Subject: Glass-top desk with one drawer

Hello,

We fit out small offices and home studies, and customers keep asking for a light-looking writing desk with a clear glass top and a drawer at the right hand. We expect to sell 300 a year. It should cost us no more than 450 euros ex works.

The top should be at least 1300 x 650 mm, and the desk must stand in a bay 1600 mm wide and 850 mm deep. Working height is 720 to 760 mm. The glass has to be toughened to EN 12150. People buy the clear top, so we want no bars running directly beneath it. The sitter needs knee room 600 mm wide, reaching 400 mm back from the front edge. Robot cleaners, 90 mm high and 350 mm wide, must get under from the front and from the ends.

With 100 kg spread over the top, nothing may stay bent and the glass may not sag more than 4 mm. A 300 N push along the desk may move the top 5 mm at most. It must not tip with 400 N pressing 50 mm inside the front edge and the loaded drawer open.

The drawer takes an A4 pad lying crosswise, carries 9 kg, opens at least 210 mm and needs no more than 25 N to pull. Nothing may stick out of its front to catch clothes.

Two people carry the desk upstairs in pieces and put it together with one hand tool. The whole may weigh 65 kg, and no single piece more than 40 kg. It lives indoors and is wiped with a damp cloth every day. We'd like the frame bright and the drawer unit white.

Our own workshop of metalworkers and joiners will build it. There is no money for dies or moulds, only for simple jigs, and we have just one metal finisher.

Regards,
Purchasing

## Design

**What the loads ask**

The glass is 1450 x 750 mm, between the smallest top and the bay. At 12 mm it weighs 32.6 kg, or 320 N. With 1000 N spread on it, each of four supports carries about 330 N.

The glass spans at most 1182 mm between pads. As a simple beam under 0.91 N/mm it sags 5 x 0.91 x 1182⁴ / (384 x 70,000 x 108,000) = 3.1 mm. The same sum for 10 mm glass gives 5.1 mm, which is too much. At this size 15 mm glass weighs 40.8 kg, too heavy to carry. So it is 12 mm.

A 300 N push at 750 mm height puts 225 Nm into whatever joins the two ends.

**Holding up clear glass**

| Question | Option | Verdict |
|---|---|---|
| Supports | Four legs and a rim | Bars under the glass; eight tubes to polish |
| | Trestles with floor bars | Bars block the robot at the ends |
| | **Two X-frames, two stretchers** | Six straight tubes, four points under the glass |
| Crossing | Pivot | Needs a tie between the feet, in the robot's way |
| | Half-lapped legs | Cuts the tubes where they bend most |
| | **Side by side, welded** | Both tubes stay whole |
| Drawer unit | Pedestal on the floor | Blocks the robot |
| | Bonded to the glass | Loads the glass; an extra operation |
| | **On the upper stretcher and right leg** | Chosen |
| Runners | Wood on wood | 0.3 x 115 N = 34.5 N, over 25 N |
| | **Ball slides** | Chosen |

The glass lies on eight soft pads, 3 mm clear of the top plates. The glazier bonds four 35 mm steel bosses beneath it, which spares it holes and keeps its upper face clear. Each boss reaches down through a 14 mm hole in an ear of the top plate, and a keeper disc is bolted to it from below. The keeper seats on the boss, 1 mm clear of the plate, so the bolt cannot squeeze the glass. The 10 mm neck has 2 mm of play all round for the frame's error.

**Two legs that are not alike**

All legs are 50 x 15 mm rectangular tube at 52° to the floor. Solid bar of that size would need no crush sleeves, but the frame tubes would weigh about 35 kg instead of 13, and the desk about 77 kg.

In each X, the leg from rear top to front foot lies flat, its 50 mm side along the desk. The other stands on edge in the plane of the X. Lengthwise, the flat leg has a second moment of 92,400 mm⁴ against 8,960 for the edge leg, so two edge legs would sway far more. Two flat legs would both bend about their weak axis under the top's load.

With no tie at the feet, the crossing carries the bending: 330 N x 293 mm = 97 Nm. The flat leg's weak-axis modulus is 1,519 mm³ with a 3 mm wall, giving 64 MPa against 205 MPa proof stress. The wall is settled by misuse. With 1000 N directly over the left front plate, plus the glass's share, about 1050 N comes up at the flat leg's foot, and 1050 N x 293 mm gives 203 MPa. On the right the box's weight uses up that small margin. A 2 mm wall would see 258 MPa and bend. The edge legs need only 2 mm.

**Stretchers clear of knees and robots**

One stretcher joins the flat legs 180 mm up the slope from the crossing. The other joins the edge legs 315 mm down the slope from it. Both lie at the rear.

Each end has a 10 mm block with two M6 threads, 30 mm apart, drawn hard against the leg. At 5.5 kN a bolt, the 50 mm seat stays shut up to 11,000 x 50/6 = 92 Nm. The four joints share 225 Nm. Their seats slope at 52°, so along the 50 mm side each takes up to 225 / (4 x sin 52°) = 71 Nm on average. A single bolt holds only 46 Nm, and a single stretcher would put at least 112 Nm on each joint, so two bolts and two stretchers it is.

Bolts through the edge legs would squeeze the wide walls together, so sleeves are welded in. On the flat legs the 10.5 mm heads span the 9 mm bore and bear over the wide walls.

**A drawer unit with no feet**

The box is 430 wide, 415 deep and 175 mm high. Its bevelled lower rear edge lies on the stretcher's sloping face, held by two bolts from below. Two more bolts through the right edge leg hold its side.

The drawer is 349.6 x 338 mm inside, enough for A4 crosswise. Bought slides, 350 mm long and rated 34 kg, open 245 mm. The front is plain: fingers hook behind it through a notch in the box bottom.

**Pieces and how they are made**

At 300 a year, with no dies, everything is sawn, planed, laser-cut, drilled or routed.

| Piece | Material | Process and what it asks |
|---|---|---|
| Legs | Stainless 304 tube | Mitre-sawn, drilled, welded in a jig, polished; plain mitres |
| Stretchers | Same tube, 2 mm wall | Sawn square, drilled |
| End blocks | 304, 10 mm | Laser-cut; tapped after welding, so heat cannot spoil the threads |
| Sleeves | 304 tube 12 x 2.5 | Sawn; weld chamfers in the leg |
| Top plates, foot caps, keepers | 304, 4 and 2 mm | Laser-cut outlines |
| Box and drawer panels | MDF, 15, 12 and 6 mm, white lacquer | Routed or sawn; screws into faces |
| Corner rail | Beech, white lacquer | Bevelled strip, drilled; grips the inserts well |

Stainless needs no plating to survive daily wiping. Bought in: glass with its bonded bosses, pads, felt glides, slides, screws, inserts, dowels and M6 button-head bolts. The bolts are zinc-plated, so they do not gall in stainless threads.

**From cartons to desk**

The shop delivers two welded X-frames, two stretchers, the box and the drawer with its rails fitted. On site:

1. Bolt both stretchers to the left frame, then add the right frame.
2. Set the box on the rear stretcher; bolt it through the leg and from below.
3. Run in the drawer.
4. Push in the pads, lay on the glass and bolt the keepers to its bosses from below.

One 4 mm hexagon key fits every bolt.

**Check against the brief**

| Target | Verdict |
|---|---|
| Top size, bay, height | Met: 1450 x 750 mm, 750 mm high |
| EN 12150 glass | Met, as bought |
| No bars directly beneath the top | Met: the upper stretcher is about 190 mm below the glass |
| Knee room | Met: 710 mm wide, 477 mm deep, left of the box; 674 mm wide in the last 13 mm under the glass, where the left front boss and its ear reach in |
| Robot | Met: 106 mm under the low stretcher; 410 mm between the legs at 90 mm height |
| 100 kg, nothing bent | To be tested: the right frame, with box and drawer, is estimated at 85 MPa, but the sharp toe of the crossing weld may yield locally |
| Glass sag | Met: 3.1 mm |
| 300 N push | To be tested: estimated 2.4 mm, if the glass does not slip on its pads |
| Tipping | Met: the load (15 Nm) and drawer (9 Nm) against 92 Nm from the glass alone |
| Drawer | A4, 9 kg and 245 mm opening met; pull to be tested, as the slides' detent force is unknown |
| Plain drawer front | Met |
| Assembly | Met: one key, two people |
| Mass | Met: 55 kg; heaviest piece 32.6 kg |
| Bright frame, white unit, daily damp wiping | Finishes met: polished stainless and white lacquer; the lacquered MDF edges and the zinc-plated bolt heads under damp cloths are to be tested |
| 450 euros | Not costed; served by straight tube, bought slides and no dies, but the bonded bosses and stronger slides add to it. Material, hours and bought parts must be priced before release |
| One metal finisher, 300 desks a year | Not shown: the hours to polish one desk's frame are still to be timed and set against a year's work |

Trade-offs, the first two still open:

- The desk is no seat. 1000 N over a corner plate yields metal beside the crossing weld, with an estimated 0.5 mm of lasting set. The buyer has yet to be asked whether that will do; if not, the flat legs need a thicker wall.
- Under the side push a rear joint may see 85 Nm of its 92. That thin margin hangs on 5.5 kN in each bolt, so the tightening torque that surely gives it must be settled first, or the joint made stronger.
- The 3 mm tube is a mill order of about 560 m a year.
- The glass overhangs the first 93 mm of the open drawer, so a pad is drawn out forwards.
- Lacquer leaves about 13.1 mm for each 12.7 mm slide, which is tight. Try it on the first desk.

**Lifting by the top and overloaded slides**

- People will lift the desk by its top, and glass held only by weight and pads would come off the frame. So the bosses carry the rest of the desk, 23 kg, and 9 kg in the drawer: about 310 N. Even if one boss took it all, its 934 mm² of glue would see 0.33 MPa. The bond is to be tested by lifting a loaded desk by its top.
- Leaning on the open drawer with 200 N exceeds the slides' moving moment rating, by an estimated factor of 1.9. The box's left side is unsupported at the front and dips. A slide that gives way drops the drawer and whoever leans on it, so it takes dearer slides with at least 1.9 times the moment rating, tried with this load in the finished desk. This need is missed. Still to be worked out are which slide has that rating, how much width it takes from the drawer, and whether the box's left side must be held up at the front.

The model that follows still has the weaker slides, and they hold up its release.

design.py (build123d, millimetres) builds the pieces and their assembly, and ends with product, the parts list, where each made piece names the folder of its shop programs.

FILE: design.py
"""Glass-top desk on two X-frames, with one drawer. The sitter is at +x; left is -y."""
from math import cos, radians, sin, tan

from build123d import *


# Top
LENGTH, DEPTH, HEIGHT = 1450, 750, 750
GLASS_T, GLASS_R, ARRIS = 12, 15, 1
PAD_D, PAD_H, PAD_PITCH = 20, 3, 38
PAD_HOLE, STEM_D, BARB_D, BARB_L = 6, 6.6, 7.4, 2.5  # the pad's soft stem
PLATE_L, PLATE_W, PLATE_T, PLATE_R = 75, 25, 4, 1
BOSS_D, BOSS_T, NECK_D, BOSS_AT = 35, 2, 10, 26  # bonded under the glass, beside each leg
BOSS_L = PAD_H + PLATE_T + 1  # ends below the plate, so that the keeper cannot squeeze the glass
EAR_W, EAR_HOLE, KEEPER_D, KEEPER_T, BOSS_BOLT_L = 30, 14, 24, 2, 8

# X-frames: a flat leg and a leg on edge pass side by side
TUBE_W, TUBE_H, TUBE_R = 50, 15, 2
WALL, FLAT_WALL = 2, 3  # the flat legs are bent about their weak axis
SLOPE = 52  # of the legs, to the floor
FRAME_GAP = 1140  # between the edge legs
TOP_SPREAD = 550  # between rear and front plates
CAP_T = 2
GLIDE_L, GLIDE_W, GLIDE_T = 45, 12, 2
SIN, COS, TAN = sin(radians(SLOPE)), cos(radians(SLOPE)), tan(radians(SLOPE))
FOOT_Z = GLIDE_T + CAP_T
PLATE_Z = HEIGHT - GLASS_T - PAD_H - PLATE_T
CROSS_X = (PLATE_W - PLATE_L) / 4  # the glass overhangs front and rear plates alike, but for their ears
CROSS_Z = PLATE_Z - TOP_SPREAD / 2 * TAN
LEG_UP, LEG_DOWN = (PLATE_Z - CROSS_Z) / SIN, (CROSS_Z - FOOT_Z) / SIN
EDGE_Y = (FRAME_GAP + TUBE_H) / 2
FLAT_Y = EDGE_Y + (TUBE_H + TUBE_W) / 2

# Stretchers and their M6 bolts
REAR_AT, LOW_AT = 180, -315  # up the flat leg and the edge leg, from the crossing
BLOCK_T = 10  # tapped block that ends a stretcher and seats on the leg
REAR_L, LOW_L = FRAME_GAP + 2 * (TUBE_H - BLOCK_T), FRAME_GAP - 2 * BLOCK_T
M6, M6_TAP, M6_CLEAR = 6, 5, 6.6
BOLT_PITCH = 30
BOLTS = (-BOLT_PITCH / 2, BOLT_PITCH / 2)
LOW_BOLTS = [LOW_AT + x for x in BOLTS]
SIDE_BOLTS = (210, 330)  # up the right edge leg, into the box's side
FRAME_BOLT_L, LEG_BOLT_L, RAIL_BOLT_L = 60, 30, 16
SLEEVE_D, SLEEVE_WALL, SLEEVE_HOLE, WELD_SINK = 12, 2.5, 12.2, 15  # welded into both walls of an edge leg
MOUNT_HOLE, ACCESS_HOLE = 7.5, 13  # for a rail bolt and its head, with play for the welded frame's error
VENT = 3

# Box: its bevel is bolted to the rear stretcher, its right side to the edge leg
BOX_D, BOX_W, BOX_H, BOARD = 415, 430, 175, 15
REBATE = 10
PANEL_L = BOX_W - 2 * (BOARD - REBATE)
BEVEL_X, BEVEL_Z = TUBE_W * COS, TUBE_W * SIN
RAIL_W, RAIL_H = 40, 50  # corner rail behind the bevel
BACK_H = BOX_H - RAIL_H - BOARD + REBATE
GRIP_W, GRIP_D, GRIP_R = 120, 25, 10  # finger notch behind the drawer front
BOX_X = CROSS_X - (REAR_AT + TUBE_W / 2) * COS + TUBE_H / 2 * SIN
BOX_Y = (FRAME_GAP - BOX_W) / 2
BOX_Z = CROSS_Z + (REAR_AT - TUBE_W / 2) * SIN + TUBE_H / 2 * COS
MOUNTS = (-150, 150)  # rail bolts, from the box's middle
SIDE_MOUNTS = [(CROSS_X + up * COS - BOX_X, CROSS_Z + up * SIN - BOX_Z) for up in SIDE_BOLTS]
INSERT_L, INSERT_D, INSERT_SOCKET, MDF_PILOT, BEECH_PILOT = 12, 12, 4, 9, 9.5  # M6 insert for wood
BOX_OUTLINE = [(BEVEL_X, 0), (BOX_D, 0), (BOX_D, BOX_H), (0, BOX_H), (0, BEVEL_Z)]
BOX_INSIDE = [(BOX_D, BOX_H - BOARD), (BOARD, BOX_H - BOARD), (BOARD, RAIL_H), (RAIL_W, BOARD), (BOX_D, BOARD)]
RAIL_SECTION = [(0, RAIL_H), (0, BEVEL_Z), (BEVEL_X, 0), (RAIL_W, 0), (RAIL_W, BOARD), (BOARD, RAIL_H)]

# Two-rail ball slide 35 x 350 for a 1/2 inch side space, on Euro screws of the 32 mm system
SLIDE_H, SLIDE_L, SLIDE_DEEP, SLIDE_T, SLIDE_DH, TRAVEL = 35, 350, 12.7, 1.2, 24, 245
BALL_D, BALL_Z, CAGE_L = 5, 7.2, 95
SLIDE_CX, SLIDE_DX, SLIDE_HOLE = (35, 163, 323), (48, 176, 304), 6.4
SPARE_AT, SPARE_HOLE = 16, 4.5
SETBACK = 2  # of the rails behind the box's front edge
SIDE_PLAY = 0.5  # each side, for lacquer and error; the slide's sprung tabs take it up
TONGUE_AT, TONGUE_H, CATCH_W, CATCH_L, CATCH_T, CATCH_DROP = 3, 6, 8, 35, 0.6, 7  # the out stop
LEVER_L, LEVER_DROP = 28, 5
SCREW_D, SCREW_L, SCREW_HEAD_D, SCREW_HEAD_H, PILOT_D, PILOT_DEPTH = 6.3, 10.5, 9, 2, 5, 10

# Drawer
OPEN = 240
TRAY_L, TRAY_H, TRAY_T, TRAY_Z = 360, 110, 12, 27
TRAY_W = BOX_W - 2 * (BOARD + SLIDE_DEEP + SIDE_PLAY)
SLIDE_Z = TRAY_Z + TRAY_H / 2
FRONT_R = 1.5
FLOOR_T, FLOOR_Z, GROOVE, FIT, BACK_INSET = 6, 10, 6, 0.4, 10
TRAY_SPAN = TRAY_W - 2 * (TRAY_T - GROOVE)
FLOOR_L, FLOOR_W = TRAY_L - BACK_INSET - TRAY_T + 2 * (GROOVE - FIT), TRAY_SPAN - 2 * FIT
DOWEL_D, DOWEL_L, DOWEL_IN_FRONT, DOWELS = 6, 30, 9, (30, 94)
DOWEL_Y = (TRAY_W - TRAY_T) / 2
FRONT_BORE, SIDE_BORE = DOWEL_IN_FRONT + 1, DOWEL_L - DOWEL_IN_FRONT + 1

ON_BASE = (Align.CENTER, Align.CENTER, Align.MIN)
HANGING = (Align.CENTER, Align.CENTER, Align.MAX)
FROM_REAR = (Align.MIN, Align.CENTER, Align.MIN)


def tube(plane, w, h, length, wall=WALL):
    with BuildPart() as part:
        with BuildSketch(plane):
            RectangleRounded(w, h, TUBE_R)
            Rectangle(w - 2 * wall, h - 2 * wall, mode=Mode.SUBTRACT)
        extrude(amount=length / 2, both=True)
    return part.part


def leg(w, h, wall):
    """Along x from the crossing, mitred so that both ends lie level."""
    with BuildPart() as part:
        add(tube(Plane.YZ, w, h, 2 * (LEG_DOWN + h), wall))
        split(bisect_by=Plane((LEG_UP, 0, 0), z_dir=(SIN, 0, COS)), keep=Keep.BOTTOM)
        split(bisect_by=Plane((-LEG_DOWN, 0, 0), z_dir=(SIN, 0, COS)), keep=Keep.TOP)
    return part.part


def blank(length, width, thickness, radius):
    with BuildPart() as part:
        with BuildSketch():
            RectangleRounded(length, width, radius)
        extrude(amount=thickness)
    return part.part


def make_flat_leg():
    """The bolt heads span its narrow bore and bear on the wide walls, so it needs no sleeves."""
    with BuildPart() as part:
        add(leg(TUBE_W, TUBE_H, FLAT_WALL))
        with Locations(*[Location((REAR_AT + x, 0, 0), (90, 0, 0)) for x in BOLTS]):
            Hole(M6_CLEAR / 2)
    return part.part


def edge_leg(holes):
    with BuildPart() as part:
        add(leg(TUBE_H, TUBE_W, WALL))
        with Locations(*[Location((x, s * TUBE_H / 2, 0), (-90 * s, 0, 0)) for x in holes for s in (-1, 1)]):
            CounterSinkHole(SLEEVE_HOLE / 2, WELD_SINK / 2, TUBE_H / 2, 90)  # the sleeve's weld fills the chamfer
    return part.part


def make_left_edge_leg():
    return edge_leg(LOW_BOLTS)


def make_right_edge_leg():
    return edge_leg([*LOW_BOLTS, *SIDE_BOLTS])


def make_top_plate():
    with BuildPart() as part:
        add(blank(PLATE_L, PLATE_W, PLATE_T, PLATE_R))
        Box(EAR_W, BOSS_AT, PLATE_T, align=(Align.CENTER, Align.MIN, Align.MIN))
        with Locations((0, BOSS_AT)):
            Cylinder(EAR_W / 2, PLATE_T, align=ON_BASE)
            Hole(EAR_HOLE / 2)  # for a boss's neck, with play for the frame's error
        with GridLocations(PAD_PITCH, 0, 2, 1):
            Hole(PAD_HOLE / 2)  # for the pads; they also vent the leg in welding
    return part.part


def make_flat_leg_cap():
    return blank(TUBE_W, TUBE_H / SIN, CAP_T, TUBE_R)


def make_edge_leg_cap():
    return blank(TUBE_W / SIN, TUBE_H, CAP_T, TUBE_R)


def make_keeper():
    """Bolted to a boss, it catches the top plate when the desk is lifted by its glass."""
    with BuildPart() as part:
        Cylinder(KEEPER_D / 2, KEEPER_T, align=HANGING)
        Hole(M6_CLEAR / 2)
    return part.part


def make_rear_stretcher():
    with BuildPart() as part:
        add(tube(Plane.XZ, TUBE_W, TUBE_H, REAR_L))
        with Locations(*[Location((0, BOX_Y + y, -TUBE_H / 2), (180, 0, 0)) for y in MOUNTS]):
            CounterBoreHole(MOUNT_HOLE / 2, ACCESS_HOLE / 2, TUBE_H / 2)  # the rail bolts bear inside the upper wall
    return part.part


def make_low_stretcher():
    with BuildPart() as part:
        add(tube(Plane.XZ, TUBE_W, TUBE_H, LOW_L))
        with Locations(Location((-TUBE_W / 2, 0, 0), (0, -90, 0))):
            Hole(VENT / 2, TUBE_W / 2)  # in the lower edge; vents the tube in welding
    return part.part


def make_end_block():
    with BuildPart() as part:
        add(blank(TUBE_W, TUBE_H, BLOCK_T, TUBE_R))
        with GridLocations(BOLT_PITCH, 0, 2, 1):
            Hole(M6 / 2)
    return part.part


def make_sleeve():
    with BuildPart() as part:
        Cylinder(SLEEVE_D / 2, TUBE_H, align=HANGING)
        Hole(SLEEVE_D / 2 - SLEEVE_WALL)
    return part.part


def box_side():
    with BuildPart() as part:
        with BuildSketch():
            Polygon(*BOX_OUTLINE, align=None)
        extrude(amount=BOARD - REBATE)
        with BuildSketch():  # rebated round four edges
            Polygon(*BOX_INSIDE, align=None)
        extrude(amount=BOARD)
        with Locations(*[(BOX_D - SETBACK - x, SLIDE_Z, BOARD) for x in SLIDE_CX]):
            Hole(PILOT_D / 2, PILOT_DEPTH)
    return part.part


def make_left_box_side():
    return mirror(box_side(), Plane.XZ)


def make_right_box_side():
    with BuildPart() as part:
        add(box_side())
        with Locations(*SIDE_MOUNTS):
            Hole(MDF_PILOT / 2)  # for the inserts that the edge leg's bolts enter
    return part.part


def make_box_top():
    with BuildPart() as part:
        Box(BOX_D, PANEL_L, BOARD, align=FROM_REAR)
        with Locations((0, 0, BOARD - REBATE)):
            Box(BOARD, PANEL_L, REBATE, align=FROM_REAR, mode=Mode.SUBTRACT)  # for the back
    return part.part


def make_box_bottom():
    with BuildPart() as part:
        with BuildSketch():
            with Locations((RAIL_W, 0)):
                Rectangle(BOX_D - RAIL_W, PANEL_L, align=(Align.MIN, Align.CENTER))
            with Locations((BOX_D, 0)):
                RectangleRounded(2 * GRIP_D, GRIP_W, GRIP_R, mode=Mode.SUBTRACT)
        extrude(amount=BOARD)
    return part.part


def make_box_back():
    with BuildPart() as part:
        Box(BACK_H, PANEL_L, BOARD)
    return part.part


def make_corner_rail():
    with BuildPart() as part:
        with BuildSketch(Plane.XZ):
            Polygon(*RAIL_SECTION, align=None)
        extrude(amount=PANEL_L / 2, both=True)
        with Locations(*[Plane((BEVEL_X / 2, y, BEVEL_Z / 2), z_dir=(-SIN, 0, -COS)) for y in MOUNTS]):
            Hole(BEECH_PILOT / 2)
    return part.part


def make_drawer_front():
    with BuildPart() as part:
        Box(BOX_W, BOX_H, BOARD, align=(Align.CENTER, Align.MIN, Align.MAX))
        fillet(part.edges().group_by(Axis.Z)[0], FRONT_R)
        with BuildSketch(), Locations((0, TRAY_Z + FLOOR_Z + (FLOOR_T + FIT) / 2)):
            SlotCenterToCenter(TRAY_SPAN, FLOOR_T + FIT)
        extrude(amount=-GROOVE, mode=Mode.SUBTRACT)
        with Locations(*[(s * DOWEL_Y, TRAY_Z + z) for s in (-1, 1) for z in DOWELS]):
            Hole(DOWEL_D / 2, FRONT_BORE)
    return part.part


def grooved(length):
    """A drawer wall, inner face on z = 0, with the groove for the bottom."""
    with BuildPart() as part:
        Box(length, TRAY_H, TRAY_T, align=(Align.MIN, Align.MIN, Align.MAX))
        with Locations((0, FLOOR_Z)):
            Box(length, FLOOR_T + FIT, GROOVE, align=(Align.MIN, Align.MIN, Align.MAX), mode=Mode.SUBTRACT)
    return part.part


def make_right_drawer_side():
    with BuildPart() as part:
        add(grooved(TRAY_L))
        with Locations((BACK_INSET - FIT / 2, 0)):  # housing for the back
            Box(TRAY_T + FIT, TRAY_H, GROOVE, align=(Align.MIN, Align.MIN, Align.MAX), mode=Mode.SUBTRACT)
        with Locations(*[(TRAY_L - SETBACK - x, TRAY_H / 2, -TRAY_T) for x in SLIDE_DX]):
            Hole(PILOT_D / 2, PILOT_DEPTH)  # flat-bottomed: a drill's point would mark the inner face
        with Locations(*[Location((TRAY_L, y, -TRAY_T / 2), (0, 90, 0)) for y in DOWELS]):
            Hole(DOWEL_D / 2, SIDE_BORE)
    return part.part


def make_left_drawer_side():
    return mirror(make_right_drawer_side(), Plane.XZ)


def make_drawer_back():
    return grooved(TRAY_SPAN)


def make_drawer_bottom():
    with BuildPart() as part:
        Box(FLOOR_L, FLOOR_W, FLOOR_T)
    return part.part


# Bought parts
def make_glass():
    with BuildPart() as part:
        add(blank(DEPTH, LENGTH, GLASS_T, GLASS_R))
        chamfer(part.faces().filter_by(Axis.Z).edges(), ARRIS)
    return part.part


def make_pad():
    """A suction pad, pressed flat by the glass."""
    with BuildPart() as part:
        Cone(PAD_D / 2 - 2, PAD_D / 2, PAD_H, align=ON_BASE)
        Cylinder(STEM_D / 2, PLATE_T, align=HANGING)
        with Locations((0, 0, -PLATE_T)):
            Cone(PAD_HOLE / 2 - 0.5, BARB_D / 2, BARB_L, align=HANGING)  # opens under the plate
        with Locations((0, 0, PAD_H)):
            Cone(1.5, 4.5, 1, align=HANGING, mode=Mode.SUBTRACT)
    return part.part


def make_glide():
    return blank(GLIDE_L, GLIDE_W, GLIDE_T, 3)


def make_boss():
    with BuildPart() as part:
        Cylinder(BOSS_D / 2, BOSS_T, align=HANGING)
        Cylinder(NECK_D / 2, BOSS_L, align=HANGING)
        Hole(M6 / 2)
    return part.part


def make_button_screw(length):  # ISO 7380 M6
    head_d, head_h, key = 10.5, 3.3, 4
    with BuildPart() as part:
        Cylinder(head_d / 2, head_h, align=ON_BASE)
        fillet(part.edges().sort_by(Axis.Z)[-1], 2.8)
        Cylinder(M6 / 2, length, align=HANGING)
        with BuildSketch(Plane.XY.offset(head_h)):
            RegularPolygon(key / 2, 6, major_radius=False)
        extrude(amount=-key / 2, mode=Mode.SUBTRACT)
    return part.part


def make_slide_screw():
    """A Euro screw: flat seat, blunt end, full thread all along."""
    with BuildPart() as part:
        Cylinder(SCREW_HEAD_D / 2, SCREW_HEAD_H, align=ON_BASE)
        fillet(part.edges().sort_by(Axis.Z)[-1], 1.2)
        Cylinder(SCREW_D / 2, SCREW_L, align=HANGING)
        chamfer(part.edges().sort_by(Axis.Z)[0], 0.8)
        with Locations((0, 0, SCREW_HEAD_H)), PolarLocations(0, 2, angular_range=180):
            Box(4.5, 1, 2.5, align=HANGING, mode=Mode.SUBTRACT)
    return part.part


def make_insert():
    with BuildPart() as part:
        Cylinder(INSERT_D / 2, INSERT_L, align=HANGING)  # over its wood thread
        Hole(M6 / 2)
        with BuildSketch():
            RegularPolygon(M6 / 2 + 0.1, 6, major_radius=False)
        extrude(amount=-INSERT_SOCKET, mode=Mode.SUBTRACT)
    return part.part


def make_dowel():
    with BuildPart() as part:
        Cylinder(DOWEL_D / 2, DOWEL_L)
        chamfer(part.edges().filter_by(GeomType.CIRCLE), 1)
        with PolarLocations(DOWEL_D / 2, 12, start_angle=15):
            Cylinder(0.4, DOWEL_L, mode=Mode.SUBTRACT)  # flutes let the glue out
    return part.part


def ball_rows(x):
    return Locations(*[Location((x, s * (SLIDE_H + SLIDE_DH - 2 * SLIDE_T) / 4, BALL_Z), (0, 90, 0)) for s in (-1, 1)])


def channel(height, web, lip, turned, length, holes, play):
    """One rail of a slide, running back from x = 0, with its ball tracks and screw holes."""
    low, deep, out = min(web, lip), abs(lip - web), 1 if web < lip else -1
    with BuildPart() as part:
        with BuildSketch(Plane.YZ):
            with Locations((0, low + deep / 2)):
                Rectangle(height, deep)
                Rectangle(height - 2 * SLIDE_T, deep - 2 * SLIDE_T, mode=Mode.SUBTRACT)
            with Locations((0, low + deep / 2 + out * SLIDE_T)):
                Rectangle(height - 2 * (SLIDE_T + turned), deep, mode=Mode.SUBTRACT)
        extrude(amount=-length)
        fillet(part.edges().filter_by(Axis.X).group_by(Axis.Z)[0 if web < lip else -1], SLIDE_T)
        with ball_rows(-SLIDE_L / 2):
            Cylinder(BALL_D / 2 + play, SLIDE_L + 1, mode=Mode.SUBTRACT)
        with Locations(*[(-x, 0) for x in holes]):
            Hole(SLIDE_HOLE / 2)
    return part.part


def make_cabinet_rail():
    with BuildPart() as part:
        add(channel(SLIDE_H, 0, SLIDE_DEEP - 0.8, 1.5, SLIDE_L, SLIDE_CX, 0))
        with ball_rows((TRAVEL - SLIDE_L) / 2):
            Cylinder(BALL_D / 2, CAGE_L)
        with Locations((-SLIDE_L, 0)):
            Box(SLIDE_T, SLIDE_H / 3, SLIDE_DEEP - 2, align=FROM_REAR)  # rear stop
        with Locations((-TONGUE_AT, 0)):
            Box(SLIDE_T, CATCH_W, TONGUE_H, align=FROM_REAR)  # the catch meets this tongue
        with Locations(*[(-x, 0) for x in SLIDE_CX]):
            Box(16, 12, SIDE_PLAY, align=HANGING)
            Hole(SLIDE_HOLE / 2)
    return part.part


def make_drawer_rail():
    with BuildPart() as part:
        add(channel(SLIDE_DH, SLIDE_DEEP, 4, 0, SLIDE_L - 3, SLIDE_DX, 0.05))
        with BuildSketch(Plane.XY.offset(SLIDE_DEEP)):  # spare slot and hole, to set the drawer
            with Locations((SPARE_AT - SLIDE_DX[0], 0)):
                SlotOverall(10, SPARE_HOLE)
            with Locations((SPARE_AT - SLIDE_DX[1], 0)):
                Circle(SPARE_HOLE / 2)
        extrude(amount=-SLIDE_T, mode=Mode.SUBTRACT)
    return part.part


def make_slide_catch():
    """A leaf in the drawer rail: it rides over the tongue going in and butts against it coming out.
    Its lever then stands out of the box; pressing it lifts the leaf off the tongue."""
    with BuildPart() as part:
        with BuildSketch(Plane.XZ):
            with BuildLine():
                Polyline((-CATCH_L - 10, 0), (-CATCH_L, 0), (-CATCH_T, CATCH_T - CATCH_DROP), (-CATCH_T, CATCH_T - LEVER_DROP),
                         (LEVER_L, CATCH_T - LEVER_DROP), (LEVER_L, -LEVER_DROP), (0, -LEVER_DROP), (0, -CATCH_DROP),
                         (-CATCH_T, -CATCH_DROP), (-CATCH_L, -CATCH_T), (-CATCH_L - 10, -CATCH_T), close=True)
            make_face()
        extrude(amount=CATCH_W / 2, both=True)
        fillet(part.edges().filter_by(Axis.Z).group_by(Axis.X)[-1], 3)
    return part.part


def copies(name, *numbers):
    return [f"{name}-{n}" for n in numbers]


if __name__ == "__main__":
    SIDES = (-1, 1)  # left, right
    crossing = Pos(CROSS_X, 0, CROSS_Z)
    edge_way = crossing * Rot(0, -SLOPE, 0)
    flat_way = crossing * Rot(0, 0, 180) * Rot(0, -SLOPE, 0)
    rear = crossing * Rot(0, SLOPE, 0) * Pos(-REAR_AT, 0, 0)
    low = edge_way * Pos(LOW_AT, 0, 0)
    plates = [Location((CROSS_X - TOP_SPREAD / 2, s * FLAT_Y, PLATE_Z), 90) for s in SIDES] + [Pos(CROSS_X + TOP_SPREAD / 2, s * EDGE_Y, PLATE_Z) for s in SIDES]
    feet = [Location((CROSS_X + LEG_DOWN * COS, s * FLAT_Y, 0), 90) for s in SIDES] + [Pos(CROSS_X - LEG_DOWN * COS, s * EDGE_Y, 0) for s in SIDES]
    flat_bolts = [rear * Location((x, s * (FLAT_Y + TUBE_W / 2), 0), (-90 * s, 0, 0)) for s in SIDES for x in BOLTS]
    edge_bolts = [edge_way * Location((x, s * (EDGE_Y + TUBE_H / 2), 0), (-90 * s, 0, 0))
                  for s, holes in zip(SIDES, (LOW_BOLTS, [*LOW_BOLTS, *SIDE_BOLTS])) for x in holes]
    box = Pos(BOX_X, BOX_Y, BOX_Z)
    drawer = box * Pos(BOX_D + OPEN, 0, 0)
    under = Rot(180, 0, 0)
    rear_mounts = [rear * Pos(0, BOX_Y + y, TUBE_H / 2) * under for y in MOUNTS]
    side_mounts = [at * Pos(0, 0, -TUBE_H) for at in edge_bolts[-2:]]

    slides = [box * Location((BOX_D - SETBACK, s * (TRAY_W / 2 + SLIDE_DEEP), SLIDE_Z), (90 * s, 0, 0)) for s in SIDES]
    plate, pad, glide, flat_cap, edge_cap = make_top_plate(), make_pad(), make_glide(), make_flat_leg_cap(), make_edge_leg_cap()
    flat_leg, block, sleeve = make_flat_leg(), make_end_block(), make_sleeve()
    frame_bolt, leg_bolt, rail_bolt, boss_bolt = map(make_button_screw, (FRAME_BOLT_L, LEG_BOLT_L, RAIL_BOLT_L, BOSS_BOLT_L))
    boss, keeper = make_boss(), make_keeper()
    boss_ends = [at * Pos(0, BOSS_AT, PLATE_T + PAD_H - BOSS_L) for at in plates]
    cabinet_rail, drawer_rail, catch = make_cabinet_rail(), make_drawer_rail(), make_slide_catch()
    screw, insert, dowel = make_slide_screw(), make_insert(), make_dowel()

    assembly = Compound(children=[
        *[Pos(0, s * FLAT_Y, 0) * flat_way * flat_leg for s in SIDES],  # Flat leg
        Pos(0, -EDGE_Y, 0) * edge_way * make_left_edge_leg(),  # Left edge leg-1
        Pos(0, EDGE_Y, 0) * edge_way * make_right_edge_leg(),  # Right edge leg-1
        *[at * sleeve for at in edge_bolts],  # Sleeve
        *[at * plate for at in plates],  # Top plate
        *[at * Pos(0, 0, GLIDE_T) * flat_cap for at in feet[:2]],  # Flat leg cap
        *[at * Pos(0, 0, GLIDE_T) * edge_cap for at in feet[2:]],  # Edge leg cap
        *[at * glide for at in feet],  # Glide
        rear * make_rear_stretcher(),  # Rear stretcher-1
        low * make_low_stretcher(),  # Low stretcher-1
        *[at * Location((0, s * (length / 2 + BLOCK_T), 0), (90 * s, 0, 0)) * block for at, length in ((rear, REAR_L), (low, LOW_L)) for s in SIDES],  # End block
        *[at * frame_bolt for at in flat_bolts],  # Frame bolt
        *[at * leg_bolt for at in edge_bolts],  # Leg bolt
        box * Location((0, -BOX_W / 2, 0), (-90, 0, 0)) * make_left_box_side(),  # Left box side-1
        box * Location((0, BOX_W / 2, 0), (90, 0, 0)) * make_right_box_side(),  # Right box side-1
        box * Pos(0, 0, BOX_H) * under * make_box_top(),  # Box top-1
        box * make_box_bottom(),  # Box bottom-1
        box * Location((BOARD / 2, 0, RAIL_H + BACK_H / 2), (0, 90, 0)) * make_box_back(),  # Box back-1
        box * make_corner_rail(),  # Corner rail-1
        *[at * insert for at in rear_mounts + side_mounts],  # Insert
        *[at * Pos(0, 0, WALL) * rail_bolt for at in rear_mounts],  # Rail bolt
        *[at * cabinet_rail for at in slides],  # Cabinet rail
        *[at * Pos(-x, 0, SLIDE_T) * screw for at in slides for x in SLIDE_CX],  # Slide screw
        *[at * Pos(OPEN, 0, 0) * drawer_rail for at in slides],  # Drawer rail
        *[at * Pos(OPEN - TRAVEL - TONGUE_AT, 0, SLIDE_DEEP - SLIDE_T) * catch for at in slides],  # Slide catch
        *[at * Pos(OPEN - x, 0, SLIDE_DEEP - SLIDE_T) * under * screw for at in slides for x in SLIDE_DX],  # Slide screw
        drawer * Rot(0, 0, -90) * Rot(90, 0, 0) * make_drawer_front(),  # Drawer front-1
        drawer * Location((-TRAY_L, TRAY_T - TRAY_W / 2, TRAY_Z), (-90, 0, 0)) * make_left_drawer_side(),  # Left drawer side-1
        drawer * Location((-TRAY_L, TRAY_W / 2 - TRAY_T, TRAY_Z), (90, 0, 0)) * make_right_drawer_side(),  # Right drawer side-1
        drawer * Location((BACK_INSET + TRAY_T - TRAY_L, -TRAY_SPAN / 2, TRAY_Z), 90) * Rot(90, 0, 0) * make_drawer_back(),  # Drawer back-1
        drawer * Pos(GROOVE - FIT - FLOOR_L / 2, 0, TRAY_Z + FLOOR_Z + FLOOR_T / 2) * make_drawer_bottom(),  # Drawer bottom-1
        *[drawer * Location((DOWEL_IN_FRONT - DOWEL_L / 2, s * DOWEL_Y, TRAY_Z + z), (0, 90, 0)) * dowel for s in SIDES for z in DOWELS],  # Dowel
        *[at * Pos(s * PAD_PITCH / 2, 0, PLATE_T) * pad for at in plates for s in SIDES],  # Pad
        Pos(0, 0, HEIGHT - GLASS_T) * make_glass(),  # Glass-1
        *[at * Pos(0, 0, BOSS_L) * boss for at in boss_ends],  # Boss
        *[at * keeper for at in boss_ends],  # Keeper
        *[at * Pos(0, 0, -KEEPER_T) * under * boss_bolt for at in boss_ends],  # Boss bolt
    ])

    def made(names, material, finish):
        return {name: {"folder": name.lower().replace(" ", "_"), "material": material, "finish": finish} for name in names}

    def put(names, way=None, travel=60):
        return {"put": names, "from": way, "travel": travel} if way else {"put": names}

    UP, DOWN, LEFT, RIGHT, AHEAD = [0, 0, 1], [0, 0, -1], [0, -1, 0], [0, 1, 0], [1, 0, 0]
    UNDER_REAR = [-SIN, 0, -COS]
    EDGE_LEGS, SLEEVES = {1: "Left edge leg-1", 2: "Right edge leg-1"}, {1: copies("Sleeve", 1, 2), 2: copies("Sleeve", 3, 4, 5, 6)}
    BOX_SIDES, TRAY_SIDES = ["Left box side-1", "Right box side-1"], ["Left drawer side-1", "Right drawer side-1"]
    BOX_PANELS = ["Box bottom-1", "Corner rail-1", "Box back-1", "Box top-1"]
    PLATED = {"material": "zinc steel", "finish": "zinc steel"}  # does not gall in stainless threads
    SLIDE = {"bought": "two-rail drawer ball slide 35 x 12.7 x 350, opens 245, 34 kg, with hold-in detent and release lever", **PLATED}

    def x_frame(name, n, outward):
        return {"group": name, "steps": [
            put([EDGE_LEGS[n]]), put(SLEEVES[n], outward), put([f"Flat leg-{n}"], outward),
            put(copies("Top plate", n, n + 2), UP), put([f"Flat leg cap-{n}", f"Edge leg cap-{n}"], DOWN),
            put(copies("Glide", n, n + 2), DOWN)]}

    def bar(name, stretcher, n):
        return {"group": name, "steps": [put([stretcher]), put([f"End block-{n}"], LEFT), put([f"End block-{n + 1}"], RIGHT)]}

    product = {
        "name": "Glass-top X-frame desk with drawer",
        "yearly": 300,
        "pieces": {
            **made(["Flat leg", "Left edge leg", "Right edge leg", "Sleeve", "Top plate", "Flat leg cap", "Edge leg cap",
                    "Rear stretcher", "Low stretcher", "End block", "Keeper"], "stainless steel 304", "polished stainless steel"),
            **made(["Left box side", "Right box side", "Box top", "Box bottom", "Box back", "Drawer front",
                    "Left drawer side", "Right drawer side", "Drawer back", "Drawer bottom"], "MDF", "white paint"),
            **made(["Corner rail"], "beech", "white paint"),
            "Glass": {"bought": "toughened glass 1450 x 750 x 12, EN 12150, polished edges", "material": "glass", "finish": "clear", "grams": 32600},
            "Pad": {"bought": "suction pad for glass tops 20 mm, barbed stem for a 6 mm hole",
                    "material": "TPE", "finish": "clear", "grams": 1},
            "Glide": {"bought": "self-adhesive felt pad 45 x 12 x 2", "material": "felt", "finish": "grey felt", "grams": 0.3},
            "Cabinet rail": {**SLIDE, "grams": 220},
            "Drawer rail": {**SLIDE, "grams": 120},
            "Slide catch": {**SLIDE, "material": "spring steel", "finish": "blackened steel", "grams": 3, "flexible": True},
            "Frame bolt": {"bought": f"ISO7380 M6x{FRAME_BOLT_L}", **PLATED},
            "Leg bolt": {"bought": f"ISO7380 M6x{LEG_BOLT_L}", **PLATED},
            "Rail bolt": {"bought": f"ISO7380 M6x{RAIL_BOLT_L}", **PLATED},
            "Boss bolt": {"bought": f"ISO7380 M6x{BOSS_BOLT_L}", **PLATED},
            "Boss": {"bought": "turned stainless boss 35 mm, neck 10 mm, M6 through, UV-bonded to the glass by the glazier",
                     "material": "stainless steel 304", "finish": "polished stainless steel", "grams": 17,
                     "threads": [{"male": False, "d": M6, "pitch": 1, "from": [0, 0, 0], "to": [0, 0, -BOSS_L]}]},
            "Slide screw": {"bought": f"Euro screw {SCREW_D} x {SCREW_L}, low pan head, cross recess, for 5 mm holes", "grams": 2.5, **PLATED,
                            "threads": [{"male": True, "d": SCREW_D, "pitch": -1.8, "from": [0, 0, 0], "to": [0, 0, -SCREW_L]}]},
            "Insert": {"bought": "screw-in furniture insert M6, 12 x 12, flush", "material": "zinc alloy", "finish": "zinc", "grams": 1.7,
                       "threads": [{"male": False, "d": M6, "pitch": 1, "from": [0, 0, -INSERT_L], "to": [0, 0, -INSERT_SOCKET]},
                                   {"male": True, "d": INSERT_D, "pitch": -3.5, "from": [0, 0, 0], "to": [0, 0, -INSERT_L]}]},
            "Dowel": {"bought": "wood dowel 6 x 30, beech, fluted", "material": "beech", "finish": "beech", "grams": 0.56},
        },
        "bodies": {
            "frame": [],
            "drawer": ["Drawer front-1", *TRAY_SIDES, "Drawer back-1", "Drawer bottom-1", *copies("Dowel", 1, 2, 3, 4),
                       *copies("Drawer rail", 1, 2), *copies("Slide catch", 1, 2), *copies("Slide screw", *range(7, 13))],
        },
        "joins": [
            # TIG fillets: 3 mm all round at the crossings, in a jig that pins both legs by their bolt holes; 2 mm at the plates
            # Caps, end blocks and both ends of each sleeve are welded and dressed flush
            *[[a, b, "weld"] for n in (1, 2) for a, b in [
                (f"Flat leg-{n}", EDGE_LEGS[n]), *[(name, EDGE_LEGS[n]) for name in SLEEVES[n]],
                (f"Top plate-{n}", f"Flat leg-{n}"), (f"Top plate-{n + 2}", EDGE_LEGS[n]),
                (f"Flat leg cap-{n}", f"Flat leg-{n}"), (f"Edge leg cap-{n}", EDGE_LEGS[n]),
                (f"End block-{n}", "Rear stretcher-1"), (f"End block-{n + 2}", "Low stretcher-1")]],
            *[[f"Glide-{n}", cap, "glue"] for n, cap in enumerate(copies("Flat leg cap", 1, 2) + copies("Edge leg cap", 1, 2), 1)],
            *[[panel, side, "glue"] for panel in BOX_PANELS for side in BOX_SIDES],
            *[[a, b, "glue"] for a, b in zip(BOX_PANELS, BOX_PANELS[1:])],
            *[[panel, side, "glue"] for panel in ("Drawer front-1", "Drawer back-1", "Drawer bottom-1") for side in TRAY_SIDES],
            *[["Drawer bottom-1", panel, "glue"] for panel in ("Drawer front-1", "Drawer back-1")],
            *[[f"Dowel-{n + 1}", panel, "glue"] for n in range(4) for panel in ("Drawer front-1", TRAY_SIDES[n // 2])],
            *[[f"Pad-{n + 1}", f"Top plate-{n // 2 + 1}", "press"] for n in range(8)],
            *[["Glass-1", f"Pad-{n + 1}", "rests"] for n in range(8)],  # the pads also hold by suction
            *[[name, "Glass-1", "glue"] for name in copies("Boss", 1, 2, 3, 4)],
        ],
        # The slides' own detents hold the drawer shut; with their levers pressed it also comes right out
        "joints": [{"name": "pull", "type": "slide", "on": "frame", "moves": "drawer",
                    "at": [BOX_X + BOX_D, BOX_Y, BOX_Z + SLIDE_Z], "axis": AHEAD, "range": [-OPEN, TRAVEL - OPEN]}],
        "stops": [{"joint": "pull", "at": -OPEN, "between": ["Drawer front-1", "Box top-1"]},
                  {"joint": "pull", "at": TRAVEL - OPEN, "between": ["Slide catch-1", "Cabinet rail-1"]}],
        "order": [
            x_frame("left frame", 1, LEFT),
            x_frame("right frame", 2, RIGHT),
            bar("rear bar", "Rear stretcher-1", 1),
            bar("low bar", "Low stretcher-1", 3),
            {"group": "box", "steps": [
                put(BOX_SIDES[:1]), *[put([panel], RIGHT) for panel in BOX_PANELS], put(BOX_SIDES[1:], RIGHT),
                put(copies("Insert", 1, 2), UNDER_REAR), put(copies("Insert", 3, 4), RIGHT),
                put(copies("Cabinet rail", 1, 2), AHEAD, BOX_D),
                put(copies("Slide screw", 1, 2, 3), RIGHT, 20), put(copies("Slide screw", 4, 5, 6), LEFT, 20)]},
            {"group": "drawer", "steps": [
                put(TRAY_SIDES[:1]), put(["Drawer back-1"], RIGHT), put(["Drawer bottom-1"], RIGHT, TRAY_W), put(TRAY_SIDES[1:], RIGHT),
                put(copies("Dowel", 1, 2, 3, 4), AHEAD), put(["Drawer front-1"], AHEAD),
                put(["Drawer rail-1", "Slide catch-1"], LEFT), put(["Drawer rail-2", "Slide catch-2"], RIGHT),
                put(copies("Slide screw", 7, 8, 9), LEFT), put(copies("Slide screw", 10, 11, 12), RIGHT)]},
            {"group": "top", "steps": [put(["Glass-1"]), put(copies("Boss", 1, 2, 3, 4), DOWN)]},
            put(["@left frame"]),
            put(["@low bar"], RIGHT), put(copies("Leg bolt", 1, 2), LEFT),
            put(["@rear bar"], RIGHT), put(copies("Frame bolt", 1, 2), LEFT, 70),
            put(["@right frame"], RIGHT), put(copies("Leg bolt", 3, 4), RIGHT), put(copies("Frame bolt", 3, 4), RIGHT, 70),
            put(["@box"], AHEAD, 500), put(copies("Leg bolt", 5, 6), RIGHT), put(copies("Rail bolt", 1, 2), UNDER_REAR),
            put(["@drawer"], AHEAD, 150),
            put(copies("Pad", *range(1, 9)), UP), put(["@top"], UP),
            *[put([f"{name}-{n}"], DOWN) for n in (1, 2, 3, 4) for name in ("Keeper", "Boss bolt")],
        ],
        "show": [{"move": {"pull": -OPEN}, "seconds": 2}, {"move": {"pull": TRAVEL - OPEN}, "seconds": 2},
                 {"move": {"pull": -OPEN}, "seconds": 1.5}, {"move": {"pull": 0}, "seconds": 1.5}],
        "carries": [{"on": ["Glass-1"], "newtons": 1000}, {"on": ["Drawer bottom-1"], "newtons": 90}],
        "spec": {"size": [None, LENGTH, HEIGHT], "grams": 55000,
                 "loads": [{"on": "Glass-1", "newtons": 400, "way": DOWN, "at": [DEPTH / 2 - 50, 0, HEIGHT]},
                           {"on": "Drawer front-1", "newtons": 200, "way": DOWN}],
                 "work": [{"drive": "pull", "by": "hand", "out": "pull", "travel": TRAVEL}]},
    }
